**Background**
A firm rents polishing equipment to small metalworking shops that finish taps, handles and pans by hand. It needs a floor-mounted six-axis polishing robot arm that goes out for a few weeks at a time. Customers run it for two shifts in wet abrasive dust, knock it about and send it back. The maker is a small machine builder.

**Goals**
- Payload 6 kg, with the tool's centre of gravity 100 mm in front of the mounting face and 25 N of polishing drag there.
- 1 m class: the mounting face reaches at least 1,000 mm from the base's turning axis.
- The three large axes reach 120°/s and the wrist axes 180°/s. In polishing, the joints average up to 40°/s.
- The base turns at least 140° each way, and the wrist bends at least 100° each way.
- Repeatability within ±0.2 mm.
- The arm holds its pose when power fails.
- It keeps its joint positions through a year in store without mains.
- A customer connects it to its cabinet without tools.

**Constraints**
- 300 a year, at a factory cost of about €6,000 for the arm without its cabinet.
- At most 80 kg. One hoist hook lifts it, and it hangs within 10° of upright.
- The base, with all that stands out from it, stays within a 400 mm square on the firm's steel stands, which can be drilled to suit.
- Tools fit ISO 9409-1-50-4-M6.
- Protection to IP54, with nothing along the outside that can snag or wear through.
- Supply 220 V single phase, 3 kW at most.
- The maker's mills have three axes, and its fitters work with hand tools.

---

**What a 6 kg polishing tool asks of each joint**

The worst pose is the arm stretched out level. The flange is then 1,005 mm from the shoulder axis J2, and the tool's centre 1,105 mm. The tool needs 6 × 9.81 × 1.105 = 65 N m and the drag 25 × 1.105 = 28 N m. The arm's own weight adds about 163 N m by estimate, so J2 must hold about 255 N m. The same sum gives the elbow J3 137 N m and the wrist bend J5 27 N m. J4 also sees 27 N m when the wrist is bent square. J6 needs only 2.5 N m, even if the drag acts 100 mm off its axis.

J1 carries no weight but must swing it. Stretched out, the arm has about 25 kg m², so a 450 N m peak gives 18 rad/s² and full speed in 0.15 s.

**Reach, and a foot that is bolted down**

J2 lies 146 mm ahead of J1, the upper arm is 305 mm, and the forearm is 525 mm long with an 80 mm offset. With 170 mm from wrist centre to flange, the flange reaches 1,150 mm.

That pose tips the base with about 320 N m. A free-standing foot would have to reach more than 400 mm from the axis, and only 200 mm is allowed. The foot is therefore 330 mm square and takes eight M10 bolts. Two dowel holes underneath find its place on the stand again.

**Hollow joints instead of a hose outside**

A motor in line with each reducer is the simplest drive, but the cables must then go round the joint in a hose, which snags. J1 to J3 instead have hollow cycloidal reducers with the motor set aside on a spur pair. The harness passes through a fixed tube, with a 39 mm bore at J1 and 25 mm at J2 and J3.

The spur pair comes before the reducer, so its backlash is divided. At J2, 0.12 mm on a 36 mm radius, divided by 60, moves the flange by 0.06 mm.

**Ratios between too weak and too slow**

J2 has a 1,000 W motor of 3.18 N m, a 24:48 pair and a 60:1 reducer, 120:1 in all. At 80 % that gives 305 N m and 150°/s. A total of 100:1 gives 254 N m, just short, and 160:1 turns at only 112°/s. J1 (750 W) and J3 (600 W) also have 120:1, and J2 and J3 share a centre gear and a cable tube.

At J2 and J3 the reducers set the lower limit. J2's is rated 245 N m at 15 rpm. Its torque for the same life rises as speed falls, to 300 N m at 7.5 rpm, or 45°/s. J3's rises from 120 to about 148 N m.

J4 to J6 use 50:1 strain wave units with crossed-roller bearings. J4 is rated 35 N m, J5 28 N m and J6 11 N m.

**A wrist that stays narrow**

In line with its reducer, J5's motor would end about 195 mm from the forearm's middle. It lies across the forearm instead, 135 mm behind the wrist, and drives by a belt. The fork is then 222 mm wide over both covers. J4 also has a belt, which leaves its centre free for cables.

J6's motor could sit in the forearm and drive through a second belt and a bevel pair, but fitters would have to shim the bevels. In the wrist body its 0.7 kg lies about 36 mm from J5 and costs 0.25 N m. It goes there.

**Links for 300 a year and three-axis mills**

The six links are sand castings in A356, solution treated and aged. In iron the same walls weigh 2.7 times as much. The base casting alone would go from about 6 to 16 kg and take the arm from 71 to about 81 kg, and the other five would carry it far past the 80 allowed. A die at an assumed €40,000 adds €133 to each link in the first year, which the cost aim can't bear six times over. Sand patterns are cheap, and cores give closed boxes. Walls are mostly 5 to 7 mm, and 3.5 mm on the covers. Seats lie square to a few directions, so three-axis mills reach them; slanting holes are drilled in jigs.

Rings, tubes and the neck are turned from 6061. Gears are case-hardened 16MnCr5. Plates are cut by laser.

Eight M8 screws join each large reducer's output to its link. At 25 kN each and a friction of 0.15, J2's joint slips at 8 × 25,000 × 0.15 × 0.042 = 1,260 N m, against a peak of 450 N m. Hardened 18 mm washers keep the pressure on the casting at 130 MPa.

**Keeping wet grit out**

Covers lie on rubber gaskets. Where screws stand far apart, sponge rubber is squeezed from 3 to 2 mm against spacers. Most spigots have O-rings. At the tool flange, grit must turn two corners through 0.5 mm gaps before it meets a lip seal with a dust lip, which runs on a hardened track.

**Twelve cables through five turning joints**

One inlet with a lever takes the cabinet's cable. Behind it, each motor has a power cable and an encoder cable. J1's own pair twists over about 0.5 m, so 160° is 320°/m against the cable's 360. The other cables have about 0.47 m, or 340°/m, which needs a life test. The wrist's four cables lie in a coil in the fork's root, which winds as J4 turns. J6's pair loops round the J5 axis and enters through a hollow trunnion.

Two 2.6 Ah lithium cells keep the encoders' counts. They sit on a tray that draws out of the base, and one can be changed while the other holds.

**Brakes, stops and the hoist**

Every motor has a brake. J2's holds 3.2 × 120 = 384 N m and J3's 2 × 120 = 240 N m, both above the load. Polyurethane buffers stop J1, J2 and J3 just past their limits, and a pin in a groove stops J4. J5 and J6 have no stops of their own and rely on the controller's limits. Just past its limit J5 would drive the wrist into the fork, so it still needs a stop.

An M8 eye in the elbow's front pad lifts the robot in its travelling pose. A second eye on the turret could take a steadying line, but hooked there by mistake, the robot would turn over. The turret therefore has no eye and no thread for one, and the line is tied through a bolt hole of the foot.

**Building and servicing it**

Turret, elbow and forearm are built on the bench with their drives, then joined with the upper arm from the base outward. The harness is threaded as they meet, and its clamps are closed with each joint at mid-range so that it twists equally both ways. The J4 belt is changed through a lid in the elbow, where the wrist's cables part at two connectors. Each axis is zeroed by a pin gauge in holes on either side of its joint.

**Check against the brief**

- Payload: not shown yet. At the brief's 40°/s average the estimate puts J2 at 255 of 300 N m, J3 at 137 of 145 and J5 at 27 of 28. At a 15 rpm average J2 and J3 would be overloaded. J5 has almost no margin. The suppliers must confirm all reducer ratings, and the motors' heat under the covers must be worked out. If they fall short, J3 needs a larger reducer and J5 a stronger motor.
- Reach: met, 1,150 mm.
- Speed: met, 150°/s on J1 to J3, 225°/s on J4 and J5, 360°/s on J6.
- Travel: met, ±160° at the base and ±120° at the wrist.
- Repeatability: to be tested.
- Holding without power: met, by J2's and J3's brakes as above, J4's and J5's with 1.5 × 80 = 120 N m against 27, and J6's with 17.5 against 2.5.
- Year in store: met on capacity with fresh cells. 2 × 2.6 Ah at 0.3 mA lasts 17,300 h, about two years.
- Connection without tools: met, by the inlet's lever.
- Mass: met by estimate, 71 kg. That is what the parts as drawn add up to and what the specification states. The first arm must be weighed.
- Hoisting: about 4° off upright by estimate, to be tested. A plug must come out of the eye's thread first.
- Base: met only with the cabinet's cable unplugged, when the inlet reaches 180 mm from the axis. With the foot in the square's middle, the cable's hood is likely to pass the 200 mm allowed. The stand is therefore drilled so that the foot lies at the square's edge, which gives the hood 400 − 165 = 235 mm, or 55 mm past the inlet. Plugged in, it is still a miss: a hood with side entry that keeps within those 55 mm has to be found, and the model doesn't have one.
- Tool interface: met, with four M6 threads on a 50 mm circle and a 63 mm register.
- IP54: to be tested. Nothing runs along the outside.
- Two shifts and knocks: not shown. Suppliers must state the life of reducers, belts and seals in wet grit, and the covers need a knock test.
- Supply: 220 V is met; 3 kW isn't shown. The motor ratings add up to 3,050 W before losses, so the controller must slow the arm before it draws 3 kW. That limit has yet to be set.
- Volume and tooling: sand castings, turned parts and three-axis set-ups suit 300 a year.
- Cost: not costed, so the €6,000 stays open until quotes are in. Sand castings, bought drives and shared gears, tubes and covers serve it.

Two more weak spots remain. Where J2 and J3 together could bring the forearm to the base or floor, only the controller stops them. Someone could be crushed there, so the robot must go out with a fence whose gate switch trips the cabinet's stop circuit, unless an enabling switch on the pendant is held for teaching at reduced speed, 250 mm/s at most. Fence and pendant aren't in the model yet, and the firm must be asked for them. Small shrinkage voids are expected in the wrist body, the hood and some covers, so first castings should be cut open and their feeders changed until they are sound.

design.py (build123d, millimetres) builds the pieces and their assembly, and ends with product, the parts list, where each made piece names the folder of its shop programs. Its other words: bodies: what moves as one, the first standing still; joins: how the copies of a body hold; joints: a tree, each at 0 in the pose drawn; couples: gears, screws, belts and cables; cables: drawn only; order: each copy with the way it comes from, and how far; show: about six seconds of the product at work; stands: false if it is held, hung or bolted down; mounted: what a wall, door or bench holds; yearly: how many are made in a year; spec: the ratings, loads, sizes and flows of such a product; drives: what moves each axis; tools: tool points with their payload. Part 1 of 5:

FILE: design.py
"""Six-axis polishing robot arm: 6 kg payload, 1 m class, all drives under covers."""

import functools
import math
from typing import NamedTuple

from build123d import *


# Axes. J1 stands on the origin and the arm points to -x.
SHOULDER_X, SHOULDER_Z = -146, 335
UPPER_ARM, LEAN = 305, 38.5  # J2 to J3, leaning back from upright
ELBOW_OFFSET, FOREARM = 80, 525  # J3 to the forearm axis, and along it to the wrist centre
TILT, FLANGE_AT = 51, 170  # the wrist points down; wrist centre to the tool flange
J1_SWING, J2_FORWARD, J2_BACK, J3_FOLD, J3_OPEN = 160, 110, 60, 55, 95  # limits, from an upright arm and a level forearm

# Castings. The six links are A356-T6, solution treated and aged before they are machined; the grade is listed without its temper
DRAFT = 0.019  # mm a mm, just over 1 degree
WALL, COVER_WALL = 6, 3.5
STOCK, SPOT_STOCK = 2, 1.6  # left on cast faces that are machined, and on small seats
GASKET, GASKET_SHEET = 0.8, 1  # as squeezed and as cut
FOAM, FOAM_SHEET, SPACER_D = 2, 3, 8  # where screws stand far apart the gasket is sponge rubber, and a spacer at each screw sets its squeeze
PLAY, LEAD_IN = 0.04, 0.5  # off each spigot's diameter; chamfer of bores and spigots
EDGE_BREAK = 0.3  # the mill breaks the links' cut edges that a hand meets; they are drawn sharp
RING_LEAD_L, RING_LEAD_SLANT = 2, 20  # the cone that leads an O-ring into its bore
RING_LEAD_W = RING_LEAD_L * math.tan(math.radians(RING_LEAD_SLANT))

# Base
FOOT, FOOT_T, FOOT_R = 330, 18, 40
FOOT_HOLE, FOOT_HOLE_D, FOOT_SPOT_D = (110, 147), 11, 22  # for M10 bolts on ISO 7089 washers
RELIEF_W, RELIEF_H = 92, 4
DRUM_R, SEAM_Z = 145, 103
PORT_W, PORT_Y, PORT_TOP = 192, 150, 82  # connector pad on the far side

# Turret and hood
SKIRT_R, DECK_Z, HOOD_Z = 143.5, 170, 254
TURRET_NEAR, TURRET_FAR, TURRET_FRONT_R = -86, 64, 135
BULKHEAD_X, HOOD_TOP, HOOD_RIDGE_X, HOOD_SLOPE, HOOD_SCREW_X = -58, 387, -25, 21, 46.5
HOOD_BEVEL = ((120, 333), (143.5, 297))  # radius and height of the bevel round the hood's back
LUG_OUT, LUG_W, LUG_TOP = 159, 30, 121  # the lug that carries J1's zero hole
DECK_BLEND, SADDLE_BLEND, HOOD_EDGE_R = 6, 20, 4

# Shoulder and elbow barrels with their covers
BARREL_NEAR, BARREL_FAR = -87, 66  # cover seat and reducer seat
SHOULDER_R, SHOULDER_LOBE, SHOULDER_HOLLOW = 86, (49, -90, 37), 90
SHOULDER_COVER_H, ELBOW_COVER_H, BEVEL_W, BEVEL_H = 72, 62, 25, 22
ELBOW_R, BULGE_AT, BULGE_R, ELBOW_LOBE_AT, ELBOW_LOBE_R = 78, 45, 40, 134, 31
J2_MOTOR_WAY, J3_MOTOR_WAY = -57, 152  # each motor is set off toward its lobe
GROOVE_R, GROOVE_SEAT, GROOVE_SPOT_D = 7.2, 8.5, 14  # screw grooves of the covers

# Upper arm; its z runs across the robot
ARM_R2, ARM_R3, ARM_NEAR, ARM_FAR = 84, 79, 68, 146

# Elbow box, from J3
BOX_FRONT, BOX_TOP, BOX_HALF, BOX_BEVEL, BOX_CHIN, BOX_SILL = -163, 197, 65, 21, 4, 85
BOX_PADS, BOX_PAD_W, BOX_PAD_TOP = (-116, -56), 25, 204
SIDE_PAD, SIDE_PAD_SIZE, SIDE_PAD_H = (-101, 113), (45, 23), 8
J4_SEAT, J4_BOSS_R, BUMP_R, BUMP_X, BUMP_WALL = -191, 69.5, 24, -182, 4.5
REAR_COVER_H = 20
BELT_LID, BELT_WINDOW, BELT_LID_AT, BELT_LID_Y = (64, 82, 6, 3.04), (44, 62, 10), (-127, 127), 70  # the J4 belt is fitted and plucked through the far wall

# Collar and neck, from the J4 seat forward
COLLAR_R, COLLAR_L, NECK_R, NECK_STEP, NECK_END, ROOT_R, ROOT_FLANGE = 62, 37.5, 44.5, 49.5, 93, 56, 8

# Forearm fork and wrist, from the wrist centre
OVAL_L, OVAL_R, CHEEK_IN, CHEEK_OUT = 135, 64, 63, 87
OVAL_RIM_H, PANEL_INSET, PANEL_H = 8, 12, 23
ROOT_X = FOREARM + J4_SEAT - NECK_END - ROOT_FLANGE
FLARE = ((150, 80, 59), (180, 78, 59), (200, 64, 57), (216, 57, ROOT_R), (ROOT_X + STOCK, ROOT_R, ROOT_R))  # x, half width, half height
NOSE_X, NOSE_SLOPE = 76, 0.65  # the web clears the wrist at full tilt
WRIST_R, WRIST_END, WRIST_FLAT, WRIST_PAD_R, SCOOP_R, HUB_R = 61, 130, 42, 39, 57, 54
SEAL_RING_R, SEAL_RING_L, END_RING_R, END_RING_L, END_RING_LAP = 53, 18, 57, 15.5, 4


def polar(r, angle, about=(0, 0)):
    return about[0] + r * math.cos(math.radians(angle)), about[1] + r * math.sin(math.radians(angle))


def ring(r, count, start=0):
    return [polar(r, start + 360 * k / count) for k in range(count)]


SHOULDER = (SHOULDER_X, SHOULDER_Z)
ELBOW_X, ELBOW_Z = polar(UPPER_ARM, 90 - LEAN, SHOULDER)
WRIST_X, FOREARM_Z = ELBOW_X - FOREARM, ELBOW_Z + ELBOW_OFFSET


def near(y, at=(0, 0), way=0):
    x, z = polar(1, way)
    return Plane((at[0], y, at[1]), (x, 0, z), (0, -1, 0))


def far(y, at=(0, 0), way=0):
    x, z = polar(1, way)
    return Plane((at[0], y, at[1]), (x, 0, z), (0, 1, 0))


def top(z):
    return Plane.XY.offset(z)


def under(z):
    return Plane((0, 0, z), (1, 0, 0), (0, 0, -1))


def rear(x, z=0):
    return Plane((x, 0, z), (0, 1, 0), (1, 0, 0))


def front(x, z=0):
    return Plane((x, 0, z), (0, 0, 1), (-1, 0, 0))


# Outlines are rows of circles (x, y, r), anticlockwise, joined by their tangents; a negative r is a hollow.
def spans(circles, inset=0):
    """For each circle: its centre, its radius, and the points where the outline comes on to it and leaves it."""
    circles = [(x, y, r - inset) for x, y, r in circles]
    normals = []
    for (x, y, r), (u, v, s) in zip(circles, circles[1:] + circles[:1]):
        share = (r - s) / math.hypot(u - x, v - y)
        way = math.atan2(v - y, u - x) + math.asin(math.copysign(1, share) if abs(share) > 1 - 1e-9 else share)
        normals.append(Vector(math.sin(way), -math.cos(way)))
    return [(Vector(x, y), r, Vector(x, y) + normals[k - 1] * r, Vector(x, y) + normals[k] * r) for k, (x, y, r) in enumerate(circles)]


def outline(circles, inset=0):
    if len(circles) == 1:
        return Pos(*circles[0][:2]) * Wire.make_circle(circles[0][2] - inset)
    rows, edges = spans(circles, inset), []
    for (centre, r, on, off), following in zip(rows, rows[1:] + rows[:1]):
        edges.append(Edge.make_tangent_arc(on, Vector(0, 0, 1).cross(on - centre) * math.copysign(1, r), off))
        if (following[2] - off).length > 1e-5:
            edges.append(Edge.make_line(off, following[2]))
    return Wire(edges)


def corners(points):
    """The circles that round a polygon's corners (x, y, r)."""
    circles = []
    for a, (x, y, r), b in zip(points[-1:] + points[:-1], points, points[1:] + points[:1]):
        p, q = (Vector(*a[:2]) - Vector(x, y)).normalized(), (Vector(*b[:2]) - Vector(x, y)).normalized()
        centre = Vector(x, y) + (p + q) * (r / abs(p.cross(q).Z))
        circles.append((centre.X, centre.Y, r if q.cross(p).Z > 0 else -r))
    return circles


def oblong(x0, y0, x1, y1, r):
    return corners([(x0, y0, r), (x1, y0, r), (x1, y1, r), (x0, y1, r)])


def centred(length, width, r):
    return oblong(-length / 2, -width / 2, length / 2, width / 2, r)


def hollow(a, b, r):
    """The fillet of radius r from circle a to circle b."""
    apart, to_a, to_b = math.dist(a[:2], b[:2]), a[2] + r, b[2] + r
    turn = math.atan2(b[1] - a[1], b[0] - a[0]) - math.acos((to_a**2 + apart**2 - to_b**2) / (2 * to_a * apart))
    return *polar(to_a, math.degrees(turn), a), -r


def stack(circles, levels, plane=Plane.XY):
    """A solid through an outline at several levels (height, inset): draft, bevels and steps."""
    return Solid.make_loft([plane.offset(h) * outline(circles, inset) for h, inset in levels], ruled=True)


def across(circles, levels, at=(0, 0), way=0):
    """The same for an outline in side view, with levels (y, inset)."""
    return stack(circles, [(-y, inset) for y, inset in levels], near(0, at, way))


def parted(y0, y1, inset=0):
    """Levels of a casting that is parted at y = 0, with its draft."""
    return [(y0, inset), (0, inset + y0 * DRAFT), (y1, inset + (y0 + y1) * DRAFT)]


def rod(plane, r, z0, z1, at=(0, 0)):
    return Solid.make_cylinder(r, z1 - z0, Plane(plane.from_local_coords((*at, z0)), plane.x_dir, plane.z_dir))


def turned(profile, plane=Plane.XY):
    """A solid of revolution from its half section (r, z)."""
    return plane * Solid.revolve(Face(Wire.make_polygon([(r, 0, z) for r, z in profile])), 360, Axis.Z)


def block(x0, x1, y0, y1, z0, z1):
    return Solid.make_box(x1 - x0, y1 - y0, z1 - z0, Plane((x0, y0, z0)))


def prism(points, z0, z1, plane=Plane.XY):
    return plane * Solid.extrude(Face(Wire.make_polygon([(x, y, z0) for x, y in points])), (0, 0, z1 - z0))


def level(shape, axis, value, within=0.01):
    """The edges that lie in one plane."""
    k = "XYZ".index(axis)
    return [e for e in shape.edges() if all(abs(tuple(e @ t)[k] - value) < within for t in (0, 0.3, 0.6, 1))]


def creases(shape):
    """The edges at which faces meet at an angle."""
    normals = {}
    for face in shape.faces():
        for edge in face.edges():
            normals.setdefault(edge, []).append(face.normal_at(edge @ 0.5))
    return [edge for edge, ways in normals.items() if ways[0].get_angle(ways[-1]) > 5]


def eased(shape, axis, value, r):
    return shape.fillet(r, level(shape, axis, value))


def cut(*solids):
    add(list(solids), mode=Mode.SUBTRACT)


# ---------------------------------------------------------------- holes
PITCH = {3: 0.5, 4: 0.7, 5: 0.8, 6: 1, 8: 1.25, 10: 1.5, 12: 1.75}
TAP_DRILL = {3: 2.5, 4: 3.3, 5: 4.2, 6: 5, 8: 6.8, 10: 8.5, 12: 10.2}
CLEARANCE = {3: 3.4, 4: 4.5, 5: 5.5, 6: 6.6, 8: 9}
UNDER_TAP, DRILL_POINT = 2, 0.182  # pitches drilled past a thread; a 140 degree point, per diameter


class Holes(NamedTuple):
    """Holes that start in a plane whose normal points out of the metal."""

    plane: Plane
    spots: list
    d: float
    depth: float
    through: bool = False


def flipped(plane, z=0.0):
    """The plane at height z, facing the other way."""
    return Plane(plane.offset(z).origin, plane.x_dir, -plane.z_dir)


def drill(*rows):
    cut(*(rod(h.plane, h.d / 2, -h.depth, 0, spot) for h in rows for spot in h.spots))


def bore(*rows, sealed=False):
    """Holes with a lead-in; an O-ring goes into those that are sealed."""
    wide, deep = (RING_LEAD_W, RING_LEAD_L) if sealed else (LEAD_IN, LEAD_IN)
    for h in rows:
        r = h.d / 2
        section = [(0, 0), (r + wide, 0), (r, -deep), (r, -h.depth), (0, -h.depth)]
        cut(*(turned(section, h.plane.shift_origin(h.plane.from_local_coords(spot))) for spot in h.spots))


def tap(*rows):
    tools = []
    for h in rows:
        r, core, end = h.d / 2, TAP_DRILL[h.d] / 2, -h.depth - UNDER_TAP * PITCH[h.d]
        floor = [(0, -h.depth)] if h.through else [(core, -h.depth), (core, end), (0, end - 2 * core * DRILL_POINT)]
        tools += [turned([(0, 0), (r, 0), (r, -h.depth), *floor], h.plane.shift_origin(h.plane.from_local_coords(spot))) for spot in h.spots]
    cut(*tools)


def grid(x, y, about=(0, 0)):
    return [(about[0] + i * x, about[1] + j * y) for i, j in ((1, 1), (-1, 1), (-1, -1), (1, -1))]


CENTRE = [(0, 0)]


# ---------------------------------------------------------------- drives
class Motor(NamedTuple):
    """AC servo motor. Its face is z = 0, the shaft points to -z and the plugs to -x."""

    watts: int
    torque: float
    brake: float
    frame: float
    corner: float
    pilot: float
    circle: float
    screw: int
    flange: float
    shaft: float
    shaft_l: float
    key: float
    length: float
    grams: int

    def plug(self, kind):
        """The middle of the power or the encoder plug."""
        side, along = (1, 0.5) if kind == "power" else (-1, 0.87)
        return Vector(-self.frame / 2 - PLUG_H / 2, side * self.frame / 7, along * self.length)


MOTOR_1000 = Motor(1000, 3.18, 3.2, 80, 17, 70, 90, 6, 10, 19, 35, 6, 149, 3500)
MOTOR_750 = Motor(750, 2.39, 3.2, 80, 17, 70, 90, 6, 10, 19, 35, 6, 141, 3100)
MOTOR_600 = Motor(600, 1.91, 2, 60, 7, 50, 70, 5, 7, 14, 30, 5, 138, 2000)
MOTOR_400 = Motor(400, 1.27, 1.5, 60, 7, 50, 70, 5, 7, 14, 30, 5, 122, 1600)
MOTOR_200 = Motor(200, 0.64, 1.5, 60, 7, 50, 70, 5, 7, 14, 30, 5, 104, 1250)
MOTOR_100 = Motor(100, 0.32, 0.35, 40, 4, 30, 46, 4, 5, 8, 25, 3, 100, 700)
PLUG_H, PLUG_L, MOTOR_PILOT_H, MOTOR_SHOULDER = 11, 14, 2.5, 5
MOTOR_RING_GAP = 1.5  # under the pilot, for its O-ring
KEYWAY = {19: 2.8, 14: 2.3, 8: 1.4}  # depth in the hub, DIN 6885

# Levels of J1 to J3, from the reducer's output face toward the motor
CASE_FROM, CASE_FLANGE, CASE_SEAT, CASE_TO, INPUT_TO = 5, 12, 30, 52, 63
CHAMBER_TO, CHAMBER_WALL, TUBE_TO, MOTOR_FACE = 79, 7, 91, 98
LINK_FLOOR, LINK_PILOT, TUBE_FLANGE, CASE_PLAY = 12, 3, 4, 0.12
MODULE, PINION_TEETH, BACKLASH, GEAR_W, GEAR_RECESS, GEAR_WEB, GEAR_RIM = 1.5, 24, 0.06, 12, 2, 5, 7.5
PINION_FROM, PINION_W, PINION_HUB_D, PINION_WAY_D = 60.5, 14, 30, 44
WASHER_D, WASHER_T, WASHER_SCREW = 26, 6.35, 5  # it spans the pinion's bore, and its screw is countersunk to clear the reducer
OUTPUT_WASHER = (8.4, 18, 4)  # hardened; it spreads an output screw's 25 kN on the casting at 130 MPa
DOWEL_WAY, OUTLET_WAY, OUTLET_D = 22.5, 157.5, 6  # between the output's screws: its dowel, and the hole that old grease leaves by


class Cycloid(NamedTuple):
    """A hollow cycloidal reducer with its spur stage, cable tube and motor. Its torque holds at 15 rpm of the output, and its moment for the main bearings."""

    flange_d: float
    body_d: float
    case_circle: float
    out_d: float
    out_circle: float
    hub_d: float
    hub_circle: float
    tube_d: float
    tube_bore: float
    seal: tuple
    chamber_r: float
    ratio: int
    teeth: int
    torque: int
    moment: int
    grams: int
    motor: Motor

    @property
    def apart(self):
        return MODULE * (self.teeth + PINION_TEETH) / 2


J1 = Cycloid(182, 150, 166, 124, 100, 70, 58, 45, 39, (62, 8), 84, 40, 72, 265, 980, 7800, MOTOR_750)
J2 = Cycloid(156, 130, 144, 108, 84, 52, 41, 30, 25, (40, 7), 79, 60, 48, 245, 780, 5700, MOTOR_1000)
J3 = Cycloid(144, 118, 132, 96, 72, 52, 41, 30, 25, (40, 7), 70, 60, 48, 120, 540, 4500, MOTOR_600)
J1_OUTPUT_Z, OUTPUT_Y = 84, BARREL_FAR + CASE_SEAT
J1_AXIS, J2_AXIS, J3_AXIS = top(J1_OUTPUT_Z), near(OUTPUT_Y, SHOULDER, J2_MOTOR_WAY), near(OUTPUT_Y, way=J3_MOTOR_WAY)
J2_HUB, J3_HUB = under(OUTPUT_Y), Plane((UPPER_ARM, 0, OUTPUT_Y), (1, 0, 0), (0, 0, -1))  # the output faces on the upper arm


class Seats(NamedTuple):
    """What a housing has for one cycloidal drive."""

    pilot: Holes
    case: Holes
    seal: Holes
    tube: Holes
    motor_pilot: Holes
    pinion: Holes
    motor: Holes


def drive_seats(d, axis):
    seat, face, at = flipped(axis, CASE_SEAT), axis.offset(MOTOR_FACE), (d.apart, 0)
    return Seats(
        Holes(seat, CENTRE, d.body_d + CASE_PLAY, CASE_TO - CASE_SEAT + 1),
        Holes(seat, ring(d.case_circle / 2, 12, 15), 6, 14),
        Holes(flipped(axis, CHAMBER_TO), CENTRE, d.seal[0], d.seal[1] + 0.5),
        Holes(flipped(axis, CHAMBER_TO), CENTRE, d.tube_d + 1, MOTOR_FACE + STOCK - CHAMBER_TO),
        Holes(face, [at], d.motor.pilot, MOTOR_PILOT_H + MOTOR_RING_GAP),
        Holes(face, [at], PINION_WAY_D, MOTOR_FACE - CHAMBER_TO + 1),
        Holes(face, [polar(d.motor.circle / 2, a, at) for a in (45, 135, 225, 315)], d.motor.screw, 12),
    )


class Hub(NamedTuple):
    """What a link has for a cycloidal reducer's output."""

    pilot: Holes
    screws: Holes
    dowel: Holes
    tube: Holes
    tube_screws: Holes
    outlet: Holes


def link_hub(d, face):
    back = flipped(face, -LINK_FLOOR)
    return Hub(
        Holes(face.offset(LINK_PILOT), CENTRE, d.out_d, LINK_PILOT),
        Holes(face, ring(d.out_circle / 2, 8), CLEARANCE[8], LINK_FLOOR, True),
        Holes(face, [polar(d.out_circle / 2, DOWEL_WAY)], 6 - TIGHT, LINK_FLOOR, True),
        Holes(back, CENTRE, d.tube_d + 0.2, LINK_FLOOR),
        Holes(back, ring(d.hub_circle / 2, 3, 60), 4, LINK_FLOOR, True),
        Holes(back, [polar(d.out_circle / 2, -OUTLET_WAY)], 8, LINK_FLOOR, True),
    )


class Wave(NamedTuple):
    """A strain wave unit. Its flange seats on z = 0 and its output looks up."""

    size: int
    flange_d: float
    flange_t: float
    circle: float
    screw: int
    body_d: float
    depth: float
    out_z: float
    out_d: float
    out_circle: float
    out_screws: int
    recess_d: float
    bore: float
    shaft_d: float
    input_d: float
    input_circle: float
    torque: int
    grams: tuple
    drag: float  # N m that turn its input with no load
    face_rings: tuple = ()  # O-rings in the output's face, outside and inside its screws

    @property
    def input_z(self):
        return -self.depth - 6


WAVE_25 = Wave(25, 115, 9, 102, 4, 90, 27.5, 21, 76, 57, 12, 40, 29, 35, 42, 35.5, 39, (1428, 420, 200), 0.56)
WAVE_20 = Wave(20, 95, 8, 84, 3, 74, 25.5, 19, 62, 46, 8, 31, 21, 26, 34, 27.5, 33, (980, 280, 120), 0.36, (54, 34))
CUP_20 = WAVE_20._replace(bore=MOTOR_100.shaft, shaft_d=21, torque=25, grams=(660, 240, 80), drag=0.07)  # not hollow: its wave generator sits on the motor's shaft
WAVE_RATIO, WAVE_RECESS = 50, 3

# HTD 5M belts, 9 wide
BELT_PITCH, BELT_W, BELT_BACK, BELT_LAND = 5, 9, 1.17, 0.57
BELT_TOOTH = ((0.58, 1.94), (1.2, 1.45), (1.52, 0.4), (1.65, 0.12), (1.95, 0))  # half a tooth with its root fillet: along the belt, depth
PULLEY_TEETH, MOTOR_PULLEY_TEETH = 32, 20
HTD_DEPTH, HTD_ROOT_R, HTD_TIP_R, HTD_FLANK = 2.16, 1.56, 0.48, 6  # the HTD 5M groove, 3.25 wide between its rounded tips
PULLEY_FACE, PULLEY_RIM, PULLEY_RIM_D, PULLEY_RECESS, PULLEY_SINK = 11, 3, 55, 2, 4
MOTOR_PULLEY_HUB, MOTOR_PULLEY_HUB_D, MOTOR_PULLEY_RIM, MOTOR_PULLEY_RIM_D = 8, 24, 1.2, 36
BELT_AT = PULLEY_RIM - PULLEY_RECESS + PULLEY_FACE / 2  # past the reducer's input end
PULLEY_R, MOTOR_PULLEY_R = (n * BELT_PITCH / (2 * math.pi) for n in (PULLEY_TEETH, MOTOR_PULLEY_TEETH))


class Belt(NamedTuple):
    """A belt round the reducer's pulley at the origin and the motor's pulley on x."""

    teeth: int

    @property
    def apart(self):
        apart = self.teeth * BELT_PITCH / 2
        for _ in range(30):
            slant = math.asin((PULLEY_R - MOTOR_PULLEY_R) / apart)
            apart = (self.teeth * BELT_PITCH - PULLEY_R * (math.pi + 2 * slant) - MOTOR_PULLEY_R * (math.pi - 2 * slant)) / (2 * math.cos(slant))
        return apart

    @property
    def slant(self):
        return math.asin((PULLEY_R - MOTOR_PULLEY_R) / self.apart)

    @property
    def run(self):
        return self.apart * math.cos(self.slant)

    @property
    def phases(self):
        """How far each pulley is turned to meet the belt's teeth."""
        start = 90 - math.degrees(self.slant)
        return start + 180 / PULLEY_TEETH, start - math.degrees((BELT_PITCH / 2 - self.run) % BELT_PITCH / MOTOR_PULLEY_R)


J4_BELT, J5_BELT = Belt(55), Belt(80)
PLATE, PLATE_T, PLATE_SLOTS, PLATE_SCREW, SLOT_TRAVEL = (66, 96, 14), 4.76, (18, 40), 5, 5  # the slotted motor plate of J4 and J5
PLATE_WASHER = (5.3, 10, 1)  # ISO 7089; it bridges a slot under its screw's head
J4_MOTOR_X, J5_MOTOR_Y = -130, 76
J5_OUTPUT_Y = WRIST_FLAT - 2
J6_MOTOR_AT, ADAPTER_D, ADAPTER_CIRCLE, ADAPTER_PILOT_D = 86, 72, 63, 50

# Stops, just past each limit: polyurethane stud buffers that stand on cast abutments and are pressed along their axes
STOP_D, STOP_L, STOP_STUD, STOP_PAST, STOP_SEAT_W = 30, 20, (8, 9), 1.5, 35
J1_BLOCK, J1_STOP_Z = (100, 132, 10, 135), 119.5  # the base's block: from and to x, half its thickness, top
DOG, DOG_SLANT = (97, 106, 4), 12  # the turret's dog: its inner radius, where it starts to widen, half its thickness there
J2_STOP_Y, J3_STOP_Y, STOP_ROOT_Y = 91, 86, 50
RAMP_AT, RAMP_SLANT, RAMP_LEVELS = (63, 76.5), 25, (74, 108)  # in the arm's flank, for J2 forward: along the arm and beside it
HEEL_R, HEEL_WAY, HEEL_ROOT = 104, 85.5, 38  # on the arm's hub, for J2 back
J3_STOP_AT = 94  # along the arm's flank, for J3 folded
RAMP_WAY, HEEL_MEETS, FOLD_WAY = 90 + J2_FORWARD + STOP_PAST, 90 - J2_BACK - STOP_PAST - HEEL_WAY, 270 - J3_FOLD - STOP_PAST


class Stop(NamedTuple):
    """A buffer in side view: where its tip is met, and the way that it points."""

    tip: tuple
    way: float

    def foot(self, aside=0.0, behind=0.0):
        return polar(aside, self.way + 90, polar(-STOP_L - behind, self.way, self.tip))

    def thread(self, y):
        """Square to the abutment's drafted face."""
        (x, z), (u, w) = self.foot(), polar(1, self.way)
        return Holes(Plane((x, y, z), (-w, 0, u), (u, DRAFT, w)), CENTRE, STOP_STUD[0], STOP_STUD[1] + 3)


J2_STOPS = Stop(polar(RAMP_AT[0], RAMP_WAY, polar(RAMP_AT[1], RAMP_WAY + 90, SHOULDER)), RAMP_WAY + RAMP_SLANT - 90), Stop(polar(HEEL_R, HEEL_MEETS, SHOULDER), HEEL_MEETS + 90)
J3_STOP = Stop(polar(J3_STOP_AT, FOLD_WAY, polar(ARM_R3 + (ARM_R2 - ARM_R3) * J3_STOP_AT / UPPER_ARM, FOLD_WAY - 90)), FOLD_WAY + 90)
J2_ABUTMENT_CHIN, J2_ABUTMENT_NOTCH = ((-160, 207), (-116, 211)), [(-135, 227, 7), (-133, 248, 9)]
# At J3's open end a lug meets a polyurethane bush on an M12 screw squarely
BUFFER_D, BUFFER_L, BUFFER_THREAD, BUFFER_BOSS_Y = 24, 14, (12, 19), 39
J3_BUFFER, ARM_LUG_WAY, ARM_LUG_R, ARM_LUG_T = polar(100, 143), 57, 104, 22
ZERO_D, ZERO_DEPTH = 4, 4  # each axis has a reamed hole on either side of its joint; a gauge with two pins goes in at its zero
DOWEL_L, TIGHT = 16, 0.02  # holes for dowels and outer rings are that much under size

# Cushioned loop clamps for an M5 screw, DIN 3016; those of the harness are 0.5 to 1 smaller than their packed bundles
CLIP_BAND, CLIP_LINER, CLIP_W, CLIP_HOLE_D = 0.8, 1.5, 12, 5.3
BASE_BUNDLE_D, LOOP_BUNDLE_D, TURRET_BUNDLE_D, ARM_BUNDLE_D, FORK_BUNDLE_D = 21, 11, 19, 16, 11
COUPLING_D, WRIST_CABLE_D = 22, 5


def clip_sizes(d):
    """A clip's bundle axis above its seat, and its screw beside that axis."""
    return d / 2 + CLIP_LINER + CLIP_BAND, d / 2 + 7


# ---------------------------------------------------------------- outer bodies of the links and covers
FOOT_OUTLINE = oblong(-FOOT / 2, -FOOT / 2, FOOT / 2, FOOT / 2, FOOT_R)
SHOULDER_OUTLINE = [(0, 0, SHOULDER_R), hollow((0, 0, SHOULDER_R), SHOULDER_LOBE, SHOULDER_HOLLOW), SHOULDER_LOBE]
OVAL_OUTLINE = [(0, 0, OVAL_R), (OVAL_L, 0, OVAL_R)]
ARM_OUTLINE = [(0, 0, ARM_R2), (UPPER_ARM, 0, ARM_R3)]
BOX_SECTION = corners([(-BOX_HALF, BOX_SILL, 16), (BOX_HALF, BOX_SILL, 16), (BOX_HALF, BOX_TOP - BOX_BEVEL, 16), (BOX_HALF - BOX_BEVEL, BOX_TOP, 16), (BOX_BEVEL - BOX_HALF, BOX_TOP, 16), (-BOX_HALF, BOX_TOP - BOX_BEVEL, 16)])


def elbow_outline():
    """A round with four bulges and the lobe, which lies along x."""
    drum, lobe = (0, 0, ELBOW_R), (ELBOW_LOBE_AT, 0, ELBOW_LOBE_R)
    bulges = [(*p, BULGE_R) for p in ring(BULGE_AT, 4, 45)]
    neck = [(*polar(ELBOW_LOBE_R + 30, 94, lobe), -30), (*polar(BULGE_R + 14, 26, bulges[0]), -14)]
    circles = [lobe, *neck, bulges[0]]
    for a, b in zip(bulges, bulges[1:]):
        circles += [hollow(a, drum, 22), drum, hollow(drum, b, 22), b]
    return circles + [(x, -y, r) for x, y, r in neck[::-1]]


def turret_plan(front_r, r=14):
    """Two flat sides between the round front and the round back."""
    sides = (TURRET_NEAR + r, TURRET_FAR - r)
    back = [(math.sqrt((SKIRT_R - r) ** 2 - y**2), y, r) for y in sides]
    nose = [(-math.sqrt((front_r - r) ** 2 - y**2), y, r) for y in sides]
    return [nose[0], back[0], (0, 0, SKIRT_R), back[1], nose[1], (0, 0, front_r)]


ELBOW_OUTLINE = elbow_outline()
BELT_LID_SEAT = far(BELT_LID_Y, BELT_LID_AT)


@functools.cache
def base_body():
    with BuildPart() as base:
        add(eased(stack(FOOT_OUTLINE, [(-STOCK, 0), (FOOT_T, 0.5)]), "Z", FOOT_T, 3))
        add(stack([(0, 0, DRUM_R)], [(FOOT_T, 0), (SEAM_Z + STOCK, (SEAM_Z + STOCK - FOOT_T) * DRAFT)]))
        fillet([e for e in level(base.part, "Z", FOOT_T) if e.length > 800], 7)
        pad = oblong(-PORT_W / 2, 60, PORT_W / 2, PORT_Y + STOCK, 5)
        add(eased(stack(pad, [(FOOT_T - 2, -1.3), (PORT_TOP, 0)]), "Z", PORT_TOP, 2))  # connector pad
    return base.part


def abutment(points, y0, y1, exact_at):
    """A block that narrows toward the far side, and has its outline's size at one level."""
    return eased(across(corners([(*p, 3) for p in points]), [(y, (y - exact_at) * DRAFT) for y in (y0, y1)]), "Y", y1, 1)


J2_ABUTMENT = [J2_STOPS[0].foot(STOP_SEAT_W / 2), *J2_ABUTMENT_CHIN, *(J2_STOPS[1].foot(side * STOP_SEAT_W / 2) for side in (-1, 1)), J2_STOPS[0].foot(-STOP_SEAT_W / 2)]
J2_ABUTMENT_ROOT = corners([(*p, 3) for p in (*J2_ABUTMENT[:4], (J2_ABUTMENT[3][0] - 8, HOOD_Z + 14), (J2_ABUTMENT[0][0] + 8, HOOD_Z + 3))])


def abutment_root():
    """It ties the abutment of J2's stops to the barrel and to the turret's walls."""
    return across(J2_ABUTMENT_ROOT, [(STOP_ROOT_Y, -1.4), (TURRET_FAR + 0.5, -1)])


def deck_blend():
    """The blend from the deck into the walls; it runs out toward the deck's rounded edge."""
    with BuildPart() as blend:
        add(stack(turret_plan(TURRET_FRONT_R), [(DECK_Z - 4, 0), (DECK_Z + 20, 0)]))
        add(turned([(0, DECK_Z - 5), (SKIRT_R + 16, DECK_Z - 5), (SKIRT_R + 16, DECK_Z - 1.6), (48, DECK_Z + 1.9), (0, DECK_Z + 1.9)]))
        fillet(level(blend.part, "Z", DECK_Z, 1.5), DECK_BLEND)
        add(turned([(0, DECK_Z - 4), (SKIRT_R - 3, DECK_Z - 4), (SKIRT_R - 17, DECK_Z + 14), (0, DECK_Z + 14)]), mode=Mode.INTERSECT)
    return blend.part


@functools.cache
def turret_body():
    with BuildPart() as turret:
        skirt = turned([(0, SEAM_Z + 1 - STOCK), (SKIRT_R, SEAM_Z + 1 - STOCK), (SKIRT_R, DECK_Z - 1), (48, DECK_Z + 2), (0, DECK_Z + 2)])
        add([eased(skirt, "Z", DECK_Z - 1, 6), deck_blend()])
        add(stack(turret_plan(TURRET_FRONT_R), [(DECK_Z - 12, 0), (HOOD_Z + STOCK + 1.8, 0)]))
        toe = [(BULKHEAD_X + 2 * CORNER_R, z, 3) for z in (HOOD_Z - 10, HOOD_Z + STOCK)] + [(BULKHEAD_X + STOCK, HOOD_Z + STOCK, CORNER_R - STOCK)]  # stock for the round corner of the hood's seat
        saddle = corners([(SHOULDER_X + 20, HOOD_Z - 10, 3), *toe, (BULKHEAD_X + STOCK, HOOD_TOP + 1, 3), (SHOULDER_X + 20, HOOD_TOP + 1, 3)])
        add(across(saddle, parted(TURRET_NEAR, TURRET_FAR)))
        add(across(SHOULDER_OUTLINE, parted(BARREL_NEAR - STOCK, 18), SHOULDER))
        add(across([(0, 0, SHOULDER_R)], [(10, -1), (BARREL_FAR + STOCK, 0.2)], SHOULDER))
        crook = SHOULDER_X + math.sqrt(SHOULDER_R**2 - (HOOD_TOP - SHOULDER_Z) ** 2)  # where the barrel runs into the saddle's top
        for y in (TURRET_NEAR / 2, TURRET_FAR - 10):
            fillet(turret.edges().sort_by_distance((crook, y, HOOD_TOP + 2))[0], SADDLE_BLEND)
        lug = oblong(-LUG_OUT, SEAM_Z + 1.5, -SKIRT_R + 6, LUG_TOP, 2)
        add(across(lug, parted(-LUG_W / 2, LUG_W / 2, 0.3)))
        notch = across(J2_ABUTMENT_NOTCH, [(TURRET_FAR - 3, 0), (J2_STOP_Y + STOP_D, -1.2)])
        add([abutment_root(), abutment(J2_ABUTMENT, TURRET_FAR - 2, J2_STOP_Y + STOP_D / 2 + 1, J2_STOP_Y) - notch])
    return turret.part


def hood_form(inset=0.0):
    """The hood's outside, or with an inset the room in it; it runs on past its two seats."""
    low, high = HOOD_Z - STOCK - inset, HOOD_TOP + 10
    fall = math.tan(math.radians(HOOD_SLOPE))
    with BuildPart() as form:
        add(stack(turret_plan(TURRET_FRONT_R), [(low, inset), (high, inset + (high - low) * DRAFT)]))
        roof = corners([(-150, 200, 10), (200, 200, 10), (200, HOOD_TOP - fall * (200 - HOOD_RIDGE_X), 10), (HOOD_RIDGE_X, HOOD_TOP, 60), (-150, HOOD_TOP, 10)])
        add(across(roof, [(-100, inset), (100, inset)]), mode=Mode.INTERSECT)
        (r0, z0), (r1, z1) = HOOD_BEVEL
        bevel = [(r0 + (r1 - r0) * k - 1.2 * inset, z0 + (z1 - z0) * k) for k in (1.6, -2.5)]
        cut(turned([*bevel, (220, bevel[1][1]), (220, bevel[0][1])]))
        slant = Plane((HOOD_RIDGE_X, 0, HOOD_TOP), (0, 1, 0), (1, 0, -fall))
        for side, y, start, drop, width in ((-1, TURRET_NEAR, 82, 34, 19), (1, TURRET_FAR, -60, 22, 34)):  # facets of the shoulders
            shift = side * inset * math.hypot(drop, width) / drop
            facet = [(y + side * width - shift, -2 * drop), (y - 2 * side * width - shift, drop), (y + side * 60, drop)]
            cut(prism(facet, start - inset, 220, slant))
        cut(block(-200, BULKHEAD_X + FOAM - STOCK - inset, -100, 100, low - 1, high + 1))
        if not inset:
            fillet([e for e in creases(form.part) if (e @ 0.5).Z > HOOD_Z and (e @ 0.5).X > BULKHEAD_X + FOAM], HOOD_EDGE_R)
    return form.part


def bevelled(circles, height, inset=0.0):
    """A deep cover with a wide bevel, or with an inset the room in it."""
    low, knee, high = -STOCK - inset, height - BEVEL_H - 0.4 * inset, height - inset
    form = stack(circles, [(low, inset), (knee, inset + (knee - low) * DRAFT), (high, BEVEL_W + 0.4 * inset)])
    return eased(eased(form, "Z", high, 3), "Z", knee, 4)


def panelled(circles, rim_h, inset, height):
    """A flat cover with a raised panel."""
    with BuildPart() as cover:
        add(eased(stack(circles, [(-STOCK, 0), (rim_h, 0.3)]), "Z", rim_h, 3))
        add(eased(stack(circles, [(rim_h - 1, inset), (height, inset + 1.5)]), "Z", height, 3.5))
        fillet(min(cover.faces().filter_by(Axis.Z), key=lambda face: abs(face.center().Z - rim_h)).inner_wires()[0].edges(), 2)
    return cover.part


@functools.cache
def arm_body():
    with BuildPart() as arm:
        add(stack(ARM_OUTLINE, [(z, (z - ARM_NEAR) * DRAFT) for z in (ARM_NEAR - STOCK, ARM_FAR + STOCK)]))
        lug = [(*polar(r, ARM_LUG_WAY, (UPPER_ARM, 0)), size) for r, size in ((ARM_R3 - 12, 17), (ARM_LUG_R - 9, 9))]
        add(stack(lug, [(ARM_NEAR - STOCK, 0), (ARM_NEAR + ARM_LUG_T, 0.5)]))  # meets the J3 buffer
        root, tip = polar(ARM_R2 - 6, HEEL_WAY), polar(HEEL_R + STOP_D / 2 + 1, HEEL_WAY)
        heel = corners([(*p, 3) for p in (root, polar(HEEL_ROOT, -3, root), polar(12, HEEL_WAY - 90, tip), tip)])
        add(stack(heel, [(z, (z - J2_STOP_Y) * DRAFT) for z in (ARM_NEAR - STOCK, J2_STOP_Y + STOP_D / 2 + 1)]))  # meets J2's back stop
    return arm.part


def box_form(inset=0.0):
    """The elbow box, or with an inset the room in it."""
    side = corners([(BOX_FRONT, BOX_CHIN, 8), (-40, BOX_CHIN - 61, 8), (STOCK + 30, BOX_CHIN - 61, 8), (STOCK + 30, BOX_TOP, 8), (BOX_FRONT, BOX_TOP, 8)])
    half = BOX_HALF - inset
    with BuildPart() as box:
        add(across(side, parted(-half, half, inset + 0.4)))
        for way in (-1, 1):
            edge = BOX_HALF + BOX_TOP - BOX_BEVEL - inset * math.sqrt(2)
            cut(prism([(way * 20, edge - 20), (way * 90, edge - 90), (way * 90, edge - 20)], BOX_FRONT - 10, 60, rear(0)))
        if not inset:
            ends = [e for y in (-half, half) for e in level(box.part, "Y", y)]
            fillet(ends, 3)
    return box.part


@functools.cache
def elbow_body():
    with BuildPart() as elbow:
        add(box_form())
        cut(block(STOCK + 1.3, 80, -80, 80, -80, 220))
        add(across(ELBOW_OUTLINE, parted(BARREL_NEAR - STOCK, BOX_HALF - 1), way=J3_MOTOR_WAY))
        add(across([(0, 0, ELBOW_R - 1)], [(BOX_HALF - 3, 0), (BARREL_FAR + STOCK, 0.2)]))
        add(across([(*J3_BUFFER, BUFFER_D / 2)], [(BOX_HALF - 3, 0), (BARREL_FAR + STOCK, 0.2)]))  # seat of the J3 buffer
        fold = [J3_STOP.foot(side * half, behind) for side, half, behind in ((-1, STOP_SEAT_W / 2, 0), (1, STOP_SEAT_W / 2, 0), (1, 9, 22), (-1, 9, 22))]
        add(abutment(fold, BOX_HALF - 3, J3_STOP_Y + STOP_D / 2 + 1, J3_STOP_Y))
        add(stack(centred(*BELT_LID[:3]), [(-BELT_LID_Y + BOX_HALF - 3, -1.2), (SPOT_STOCK, -1)], BELT_LID_SEAT))
        boss = [(0, -STOCK), (J4_BOSS_R, -STOCK), (J4_BOSS_R, BOX_FRONT - J4_SEAT), (BOX_HALF - 4, BOX_FRONT - J4_SEAT + 16), (0, BOX_FRONT - J4_SEAT + 16)]
        add(turned(boss, rear(J4_SEAT, ELBOW_OFFSET)))
        bump = [(0, J4_BOSS_R - 20, BUMP_R + 1), (0, J4_BELT.apart, BUMP_R)]
        add(eased(stack(bump, [(BUMP_X, 0), (BOX_FRONT + 3, -0.6)], rear(0, ELBOW_OFFSET)), "X", BUMP_X, 5))
        for x in BOX_PADS:
            waist = (x, 0, BOX_PAD_W / 2 + 1)
            pad = stack([(x, 13 - BOX_HALF, BOX_PAD_W / 2), waist, (x, BOX_HALF - 13, BOX_PAD_W / 2), waist], [(BOX_TOP - BOX_BEVEL, 0.8), (BOX_TOP - 3, 0.8), (BOX_PAD_TOP + 4, 3.9)])
            add(pad & across(oblong(x - 20, BOX_SILL, x + 20, BOX_PAD_TOP + SPOT_STOCK, 2), parted(-BOX_HALF - 2, BOX_HALF + 2)))
        (x, z), (length, width) = SIDE_PAD, SIDE_PAD_SIZE
        pad = oblong(x - length / 2, z - width / 2, x + length / 2, z + width / 2, 10)
        add(eased(across(pad, [(2 - BOX_HALF, -1), (-BOX_HALF - SIDE_PAD_H, 1)]), "Y", -BOX_HALF - SIDE_PAD_H, 2))
        fillet([e for e in level(elbow.part, "Y", -BOX_HALF) if math.dist((e.center().X, e.center().Z), SIDE_PAD) < length / 2 + 2], 4)
    return elbow.part


@functools.cache
def rear_cover_form(inset=0.0):
    low, knee, high = -STOCK - inset, 8 - 0.4 * inset, REAR_COVER_H - inset
    form = stack(BOX_SECTION, [(low, inset), (knee, inset + 0.3), (high, 12 + 0.4 * inset)])
    return form if inset else eased(form, "Z", high, 2)


def fork_gap(grown=0.0):
    """The room between the cheeks in which the wrist swings."""
    nose = corners([(-120, -90, 5), (NOSE_X + 90 * NOSE_SLOPE, -90, 5), (NOSE_X, 0, 30), (NOSE_X + 90 * NOSE_SLOPE, 90, 5), (-120, 90, 5)])
    return across(nose, [(-CHEEK_IN - grown, -grown), (CHEEK_IN + grown, -grown)])


@functools.cache
def fork_body():
    with BuildPart() as fork:
        add(across(OVAL_OUTLINE, parted(-CHEEK_OUT - STOCK, CHEEK_OUT + STOCK)))
        add(Solid.make_loft([rear(x) * Wire([Edge.make_ellipse(half, high - 0.01)]) for x, half, high in FLARE]))
    return fork.part


def wrist_scoops(grown=0.0):
    """The flats that clear the fork's hubs."""
    scoop = [(0, 0, SCOOP_R), (0, -40, SCOOP_R + 8)]
    return [across(scoop, [(way * (WRIST_FLAT - 1 - 1.5 * grown), -grown), (way * (WRIST_R + 9), -grown - 0.6)]) for way in (-1, 1)]


@functools.cache
def wrist_body():
    """Its z is the tool axis."""
    with BuildPart() as wrist:
        add(rod(Plane.XY, WRIST_R, 0, WRIST_END + STOCK))
        add(across([(0, 0, WRIST_R - 2)], parted(-WRIST_FLAT - 1, WRIST_FLAT + 1)))
        cut(*wrist_scoops())
        add(across([(0, 0, WRIST_PAD_R)], parted(-WRIST_FLAT - STOCK, WRIST_FLAT + STOCK)))
    return wrist.part


# ---------------------------------------------------------------- castings
class Casting:
    """A casting with its stock: the pattern's body, less the rooms that cores leave."""

    def __init__(self, body, *rooms):
        self.body, self.rooms = body, rooms
        with BuildPart() as casting:
            add(body)
            for room in rooms:
                cut(room)
        self.part = casting.part


def boss(plane, at, r, z0, z1, draft=0.0):
    """A round boss that narrows from z0 to z1."""
    return stack([(*at, r)], [(z0, -abs(z1 - z0) * draft), (z1, 0)], plane)


def motor_seat(motor, at=(0, 0), more=1):
    half = motor.frame / 2 + more
    return oblong(at[0] - half, at[1] - half, at[0] + half, at[1] + half, max(motor.corner + more, 10))


def gear_housing(d, axis):
    """The walls round a gear chamber, with the motor's pad and the seal's boss."""
    end = CHAMBER_TO + CHAMBER_WALL
    return [
        rod(axis, d.chamber_r + 8.5, CASE_SEAT - STOCK, end),
        rod(axis, PINION_WAY_D / 2 + 9, CASE_TO - 6, end - 0.5, (d.apart, 0)),
        stack(motor_seat(d.motor, (d.apart, 0), 2.5), [(CHAMBER_TO - 0.5, 0), (MOTOR_FACE - 2, 0), (MOTOR_FACE, 1.8), (MOTOR_FACE + STOCK, 1.9)], axis),
        rod(axis, d.seal[0] / 2 + 7, CHAMBER_TO, MOTOR_FACE - 4),
    ]


def gear_chamber(d, axis):
    with BuildPart() as chamber:
        add(rod(Plane.XY, d.chamber_r, CASE_TO, CHAMBER_TO - 1))
        fillet(chamber.edges().filter_by(GeomType.CIRCLE), 3)
        add(rod(Plane.XY, PINION_WAY_D / 2 + 2, CASE_TO, CHAMBER_TO - 1, (d.apart, 0)))
        add(rod(Plane.XY, d.body_d / 2 - STOCK, CASE_SEAT - 3 * STOCK, CASE_TO + 1))
    return axis * chamber.part


def machine_drive(d, axis, face_r):
    """Cuts the seats of a reducer, its seal and its motor."""
    s = drive_seats(d, axis)
    cut(rod(axis, face_r, CASE_SEAT - STOCK - 1, CASE_SEAT), rod(axis, d.seal[0] / 2 + 4, CHAMBER_TO - 2, CHAMBER_TO))
    cut(stack(motor_seat(d.motor, (d.apart, 0)), [(MOTOR_FACE, 0), (MOTOR_FACE + STOCK + 1, 0)], axis))
    drill(s.tube, s.pinion._replace(depth=s.pinion.depth + 1))
    bore(s.pilot, sealed=True)
    bore(s.seal, s.motor_pilot)
    tap(s.case, s.motor)


def machine_hub(hub):
    bore(hub.pilot)
    drill(hub.screws, hub.dowel, hub.tube)
    tap(hub.tube_screws)


def clip_seat(at, along, normal, d):
    """A clip's plane under the point 'at' of its bundle, and its screw's thread."""
    high, aside = clip_sizes(d)
    plane = Plane(Vector(at) - Vector(normal) * high, Vector(along).cross(Vector(normal)).normalized(), normal)
    return Holes(plane, [(aside, 0)], 5, 8)


def clip_post(seat, length, draft=0.0):
    return boss(seat.plane, seat.spots[0], 6.5, -length, SPOT_STOCK, draft)


def spot_faces(threads, d=16, stock=STOCK + 1):
    """The flats that are cut round threads on cast bosses."""
    return Holes(threads.plane.offset(stock), threads.spots, d, stock)


def port(axis, r, way, level_at, d=10):
    """A hole that runs in toward an axis."""
    out = axis.from_local_coords((*polar(1, way), 0)) - axis.origin
    return Holes(Plane(axis.from_local_coords((*polar(r, way), level_at)), axis.z_dir, out), CENTRE, d, 14)


def zero_hole(axis, r, way, level_at):
    """It starts just outside a wall of radius r."""
    return port(axis, r + 0.5, way, level_at, ZERO_D)._replace(depth=ZERO_DEPTH + 0.5)


def earth_thread(hub, pad_r, way):
    """The earth screw's thread in a hub's bare pad; the terminal's sleeve overhangs the pad's edge."""
    return Holes(hub.tube.plane, [polar(pad_r - 6, way)], 4, 7)


# Base
DECK_UNDER, DECK_TOP, BASE_WALL, BOTTOM_AT, BOTTOM_T = 76, 83, 7, 7, 1.9
GUSSET_WAYS, GUSSET_T, GUSSET_FOOT = (15, 82, 135, 180, 225, 270, 315, 345), 5, 12  # they prop the hub on the foot

PORT_Z, PORT_ROOM, PORT_DEPTH = 51, (89, 137), 22
PORT_FACE = far(PORT_Y, (0, PORT_Z))
SOCKET_X, SOCKET_FLANGE, SOCKET_SCREWS, SOCKET_WINDOW = -38.5, (113, 43, 4), (51.5, 16), (86, 35, 7)  # bulkhead housing of size 16B, DIN EN 175301-801
TRAY_X, LID, LID_T, LID_WINDOW, LID_SCREWS = 58, (66, 54, 4), 9.53, (56, 36, 7), (24, 22.5)  # the battery tray draws out on its lid
SOCKET_SEAT, LID_SEAT = (far(PORT_Y, (x, PORT_Z)) for x in (SOCKET_X, TRAY_X))
SOCKET_THREADS, LID_THREADS = Holes(SOCKET_SEAT, grid(*SOCKET_SCREWS), 4, 9), Holes(LID_SEAT, grid(*LID_SCREWS), 3, 8)  # blind, against water
PORT_WINDOWS = ((SOCKET_SEAT, SOCKET_WINDOW), (LID_SEAT, LID_WINDOW))
BASE_HUB = link_hub(J1, J1_AXIS)
BASE_PAD_R = J1.out_d / 2
FOOT_HOLES = Holes(top(FOOT_T), grid(*FOOT_HOLE) + grid(*FOOT_HOLE[::-1]), FOOT_HOLE_D, FOOT_T, True)
FOOT_SPOTS = Holes(top(FOOT_T + 2), FOOT_HOLES.spots, FOOT_SPOT_D, 4)
FOOT_DOWELS = Holes(under(0), ring(185, 2, 45), 8, 9)  # they find the robot's place on its stand again
BOTTOM_SPOTS = [polar(132, a) for a in (0, 36, 144, 170, 205, 248, 292, 327)] + [(way * 48, PORT_ROOM[1] - 6) for way in (1, -1)]
BOTTOM_THREADS = Holes(under(BOTTOM_AT), [(x, -y) for x, y in BOTTOM_SPOTS], 4, 10)
BASE_EARTH = earth_thread(BASE_HUB, BASE_PAD_R, -112.5)
DRAIN = port(Plane.XY, DRUM_R, 135, DECK_TOP + 3, 5)._replace(through=True)  # lets out what runs in at the J1 seam
J1_OUTLET = port(Plane.XY, DRUM_R - 0.5, OUTLET_WAY, J1_OUTPUT_Z - LINK_FLOOR / 2)
J1_OUTLET_L = DRUM_R - J1.out_circle / 2 - 1
J1_RISER = Holes(J1_AXIS, [polar(J1.out_circle / 2, OUTLET_WAY)], OUTLET_D, LINK_FLOOR / 2)
J1_STOP_THREADS = [Holes(face(way * J1_BLOCK[2], ((J1_BLOCK[0] + J1_BLOCK[1]) / 2, J1_STOP_Z)), CENTRE, STOP_STUD[0], 2 * J1_BLOCK[2], True) for face, way in ((far, 1), (near, -1))]
BASE_ZERO = zero_hole(Plane.XY, DRUM_R - 1.2, 180, (DECK_UNDER + DECK_TOP) / 2)
BASE_RUN = Vector(SOCKET_X, 78, 40)  # where the harness gathers on its way to the J1 tube
BASE_CLIP = clip_seat((0.8 * BASE_RUN.X, 0.8 * BASE_RUN.Y, BASE_RUN.Z), (-BASE_RUN.X, -BASE_RUN.Y, 0), (0, 0, -1), BASE_BUNDLE_D)


def bottom_outline(grown):
    """The drum's inside and that of the connector pad."""
    r, (x, y) = DRUM_R - BASE_WALL + grown, (v + grown for v in PORT_ROOM)
    neck = math.sqrt((r + 10) ** 2 - (x + 10) ** 2)
    return [(0, 0, r), (x + 10, neck, -10), (x - 10, y - 10, 10), (10 - x, y - 10, 10), (-x - 10, neck, -10)]


def outlet_bar():
    """It carries J1's grease outlet from inside the hub to the wall."""
    level_at = J1_OUTLET.plane.origin.Z
    return Rot(0, 0, OUTLET_WAY) * stack(oblong(BASE_PAD_R - 4, -8, DRUM_R - 4, 8, 2), [(level_at - 8, -0.4), (level_at + 8, 0)])


@functools.cache
def base_casting():
    with BuildPart() as room:
        add(eased(stack(bottom_outline(0), [(-STOCK - 1, -0.5), (DECK_UNDER, 1.8)]), "Z", DECK_UNDER, 4))
        cut(*(stack([(x, y, 7), (1.1 * x, 1.1 * y, 7.5)], [(-26, 0), (STOCK - BOTTOM_AT, 0)], under(0)) for x, y in BOTTOM_THREADS.spots))
        cut(boss(under(0), (0, 0), BASE_PAD_R, -DECK_UNDER - 1, LINK_FLOOR + STOCK - J1_OUTPUT_Z, 0.5), clip_post(BASE_CLIP, 25, 0.03), outlet_bar())
        gusset = [(BASE_PAD_R + 4, DECK_UNDER + 1), (BASE_PAD_R + 4, DECK_UNDER - 3), (DRUM_R - 4, GUSSET_FOOT), (DRUM_R - 4, DECK_UNDER + 1)]
        cut(*(Rot(0, 0, way) * prism(gusset, -GUSSET_T / 2, GUSSET_T / 2, near(0)) for way in GUSSET_WAYS))
        relief = [(-RELIEF_W / 2 - 6, -STOCK - 1), (RELIEF_W / 2 + 6, -STOCK - 1), (RELIEF_W / 2 - 3, RELIEF_H), (3 - RELIEF_W / 2, RELIEF_H)]
        for side in (rear(0), near(0)):
            add(prism(relief, -FOOT / 2 - 1, FOOT / 2 + 1, side))
    with BuildPart() as base:
        add(base_body())
        cut(eased(stack([(0, 0, DRUM_R - BASE_WALL - 1)], [(DECK_TOP, 1), (SEAM_Z + STOCK + 1, 0)]), "Z", DECK_TOP, 4))
        add([boss(Plane.XY, (0, 0), J1.out_d / 2 + 8, DECK_TOP - 1, J1_OUTPUT_Z + LINK_PILOT + STOCK, 0.2), outlet_bar()])
        x0, x1, half, high = J1_BLOCK
        add(stack(oblong(x0, -half - SPOT_STOCK, x1, half + SPOT_STOCK, 2), [(DECK_TOP, -0.6), (high, 0.5)]))
        cut(prism([(x0 - 1, J1_STOP_Z + 1), (x0 + 9, high + 1), (x0 - 1, high + 1)], -STOP_D, STOP_D, near(0)))  # clears the turret's gear chamber
        plinth = [(DECK_TOP - 1, x0 - 4, 2.6 * half), (SEAM_Z - 1, x0 - 1, half + 3)]
        add(Solid.make_loft([top(z) * outline(oblong(x, -y, DRUM_R - BASE_WALL + 1, y, 2)) for z, x, y in plinth]))
    return Casting(base.part, room.part)


def make_base():
    with BuildPart() as base:
        add(base_casting().part)
        cut(block(-FOOT, FOOT, -FOOT, FOOT, -10, 0), stack(bottom_outline(4), [(-1, 0), (BOTTOM_AT, 0)]))
        cut(turned([(DRUM_R - 9, SEAM_Z), (DRUM_R + 5, SEAM_Z), (DRUM_R + 5, SEAM_Z + 5), (DRUM_R - 9, SEAM_Z + 5)]))
        cut(rod(J1_AXIS, J1.out_d / 2 + 12, LINK_PILOT, LINK_PILOT + 5), rod(J1_AXIS, BASE_PAD_R + 3, -LINK_FLOOR - 4, -LINK_FLOOR))
        machine_hub(BASE_HUB)
        cut(*(stack(centred(STOP_D + 10, STOP_D + 2, 0.1), [(0, 0), (4, 0)], seat.plane) for seat in J1_STOP_THREADS))
        cut(block(-PORT_W / 2 - 2, PORT_W / 2 + 2, PORT_Y, PORT_Y + 6, FOOT_T + 3, PORT_TOP + 5))
        cut(*(stack(centred(*window), [(-PORT_DEPTH, 0), (1, 0)], seat) for seat, window in PORT_WINDOWS))
        drill(FOOT_HOLES, FOOT_SPOTS, FOOT_DOWELS, DRAIN, spot_faces(BASE_CLIP), BASE_ZERO, J1_RISER)
        cut(turned([(0, 0), (TAP_DRILL[10] / 2, 0), (TAP_DRILL[10] / 2, -J1_OUTLET_L), (0, -J1_OUTLET_L - 0.3 * TAP_DRILL[10])], J1_OUTLET.plane))
        tap(BOTTOM_THREADS, SOCKET_THREADS, LID_THREADS, BASE_CLIP, BASE_EARTH, J1_STOP_THREADS[0], J1_OUTLET)
    return base.part


# Turret
TURRET_WALL, BARREL_WALL, DECK_T, SKIRT_Z, HOOD_BOSS_L = 5, 5, 7, SEAM_Z + 1, 24
J1_SEATS, J2_SEATS = drive_seats(J1, J1_AXIS), drive_seats(J2, J2_AXIS)
HOOD_THREADS = Holes(top(HOOD_Z), [(HOOD_SCREW_X, TURRET_NEAR + 6.5), polar(SKIRT_R - 6.5, -23), polar(SKIRT_R - 6.5, 23), (HOOD_SCREW_X, TURRET_FAR - 6.5)], 5, 12)
SHOULDER_THREADS = Holes(near(BARREL_NEAR, SHOULDER), [polar(SHOULDER_R - 6.5, a) for a in (0, 70, 180, 250)], 5, 12)
BRACKET_THREADS = Holes(near(TURRET_NEAR), grid(21, 6.5, (61, 234.5)), 5, 9)
J2_STOP_THREADS = [stop.thread(J2_STOP_Y) for stop in J2_STOPS]
J2_ZERO_WAY = 200  # with the arm upright
TURRET_ZEROS = [zero_hole(Plane.XY, LUG_OUT, 180, (SKIRT_Z + LUG_TOP) / 2), zero_hole(near(0, SHOULDER), SHOULDER_R, J2_ZERO_WAY, 8 - BARREL_FAR)]
HARNESS_Y, HARNESS_Z = -42, 363  # over the J2 motor
HOOD_CORNER = 10  # between the hood's two seats
CORNER_R = HOOD_CORNER + FOAM
BULKHEAD_FOOT, KNEE_L, KNEE_R = HOOD_Z + 6, 22, 14
KNEES = ((TURRET_NEAR, 4, 40), (TURRET_FAR, 11, 80))  # side wall, thickness at the top, height
TURRET_CLIP = clip_seat((-92, HARNESS_Y, HARNESS_Z), (1, 0, 0), (0, -1, 0), TURRET_BUNDLE_D)
LOOP_TOP, LOOP_END = 364, Vector(BULKHEAD_X + clip_sizes(LOOP_BUNDLE_D)[0], 33, 276)  # J1's own cables rise on its axis, arch under the hood and come down to a clip on the bulkhead
LOOP_CLIP = clip_seat(LOOP_END, (0, 0, 1), (1, 0, 0), LOOP_BUNDLE_D)
GREASE_WAYS, GREASE_LEVELS, RIB_WAYS = (-37, 180), (150, 152), (30, 80, 130, 230, 280)  # grease goes in at a gear chamber, which has a vent, and leaves by the reducer's output
J1_PORTS = [port(Plane.XY, SKIRT_R, way, z) for way, z in zip(GREASE_WAYS, GREASE_LEVELS)]
J1_PASSAGE = SKIRT_R - J1.chamber_r + 1
J2_PORTS = [port(J2_AXIS, SHOULDER_R + 0.6, way - J2_MOTOR_WAY, 65, 8)._replace(depth=8, through=True) for way in (215, 140)]


def wall_knee(y, thick, high):
    """It ties the bulkhead to a side wall under the corner of the hood's seat, which carries J2's moment."""
    inward, toe = -math.copysign(1, y), thick + KNEE_R + 2
    plane = Plane((BULKHEAD_X - TURRET_WALL + KNEE_L / 2, y + inward * TURRET_WALL, BULKHEAD_FOOT), (0, inward, 0), (inward, 0, 0))
    section = corners([(-3, -high, 1), (0, -high, 1), (thick, 0, KNEE_R), (toe, 0, 1), (toe, 3, 1), (-3, 3, 1)])
    return stack(section, [(-KNEE_L / 2, 0), (KNEE_L / 2, 0)], plane)
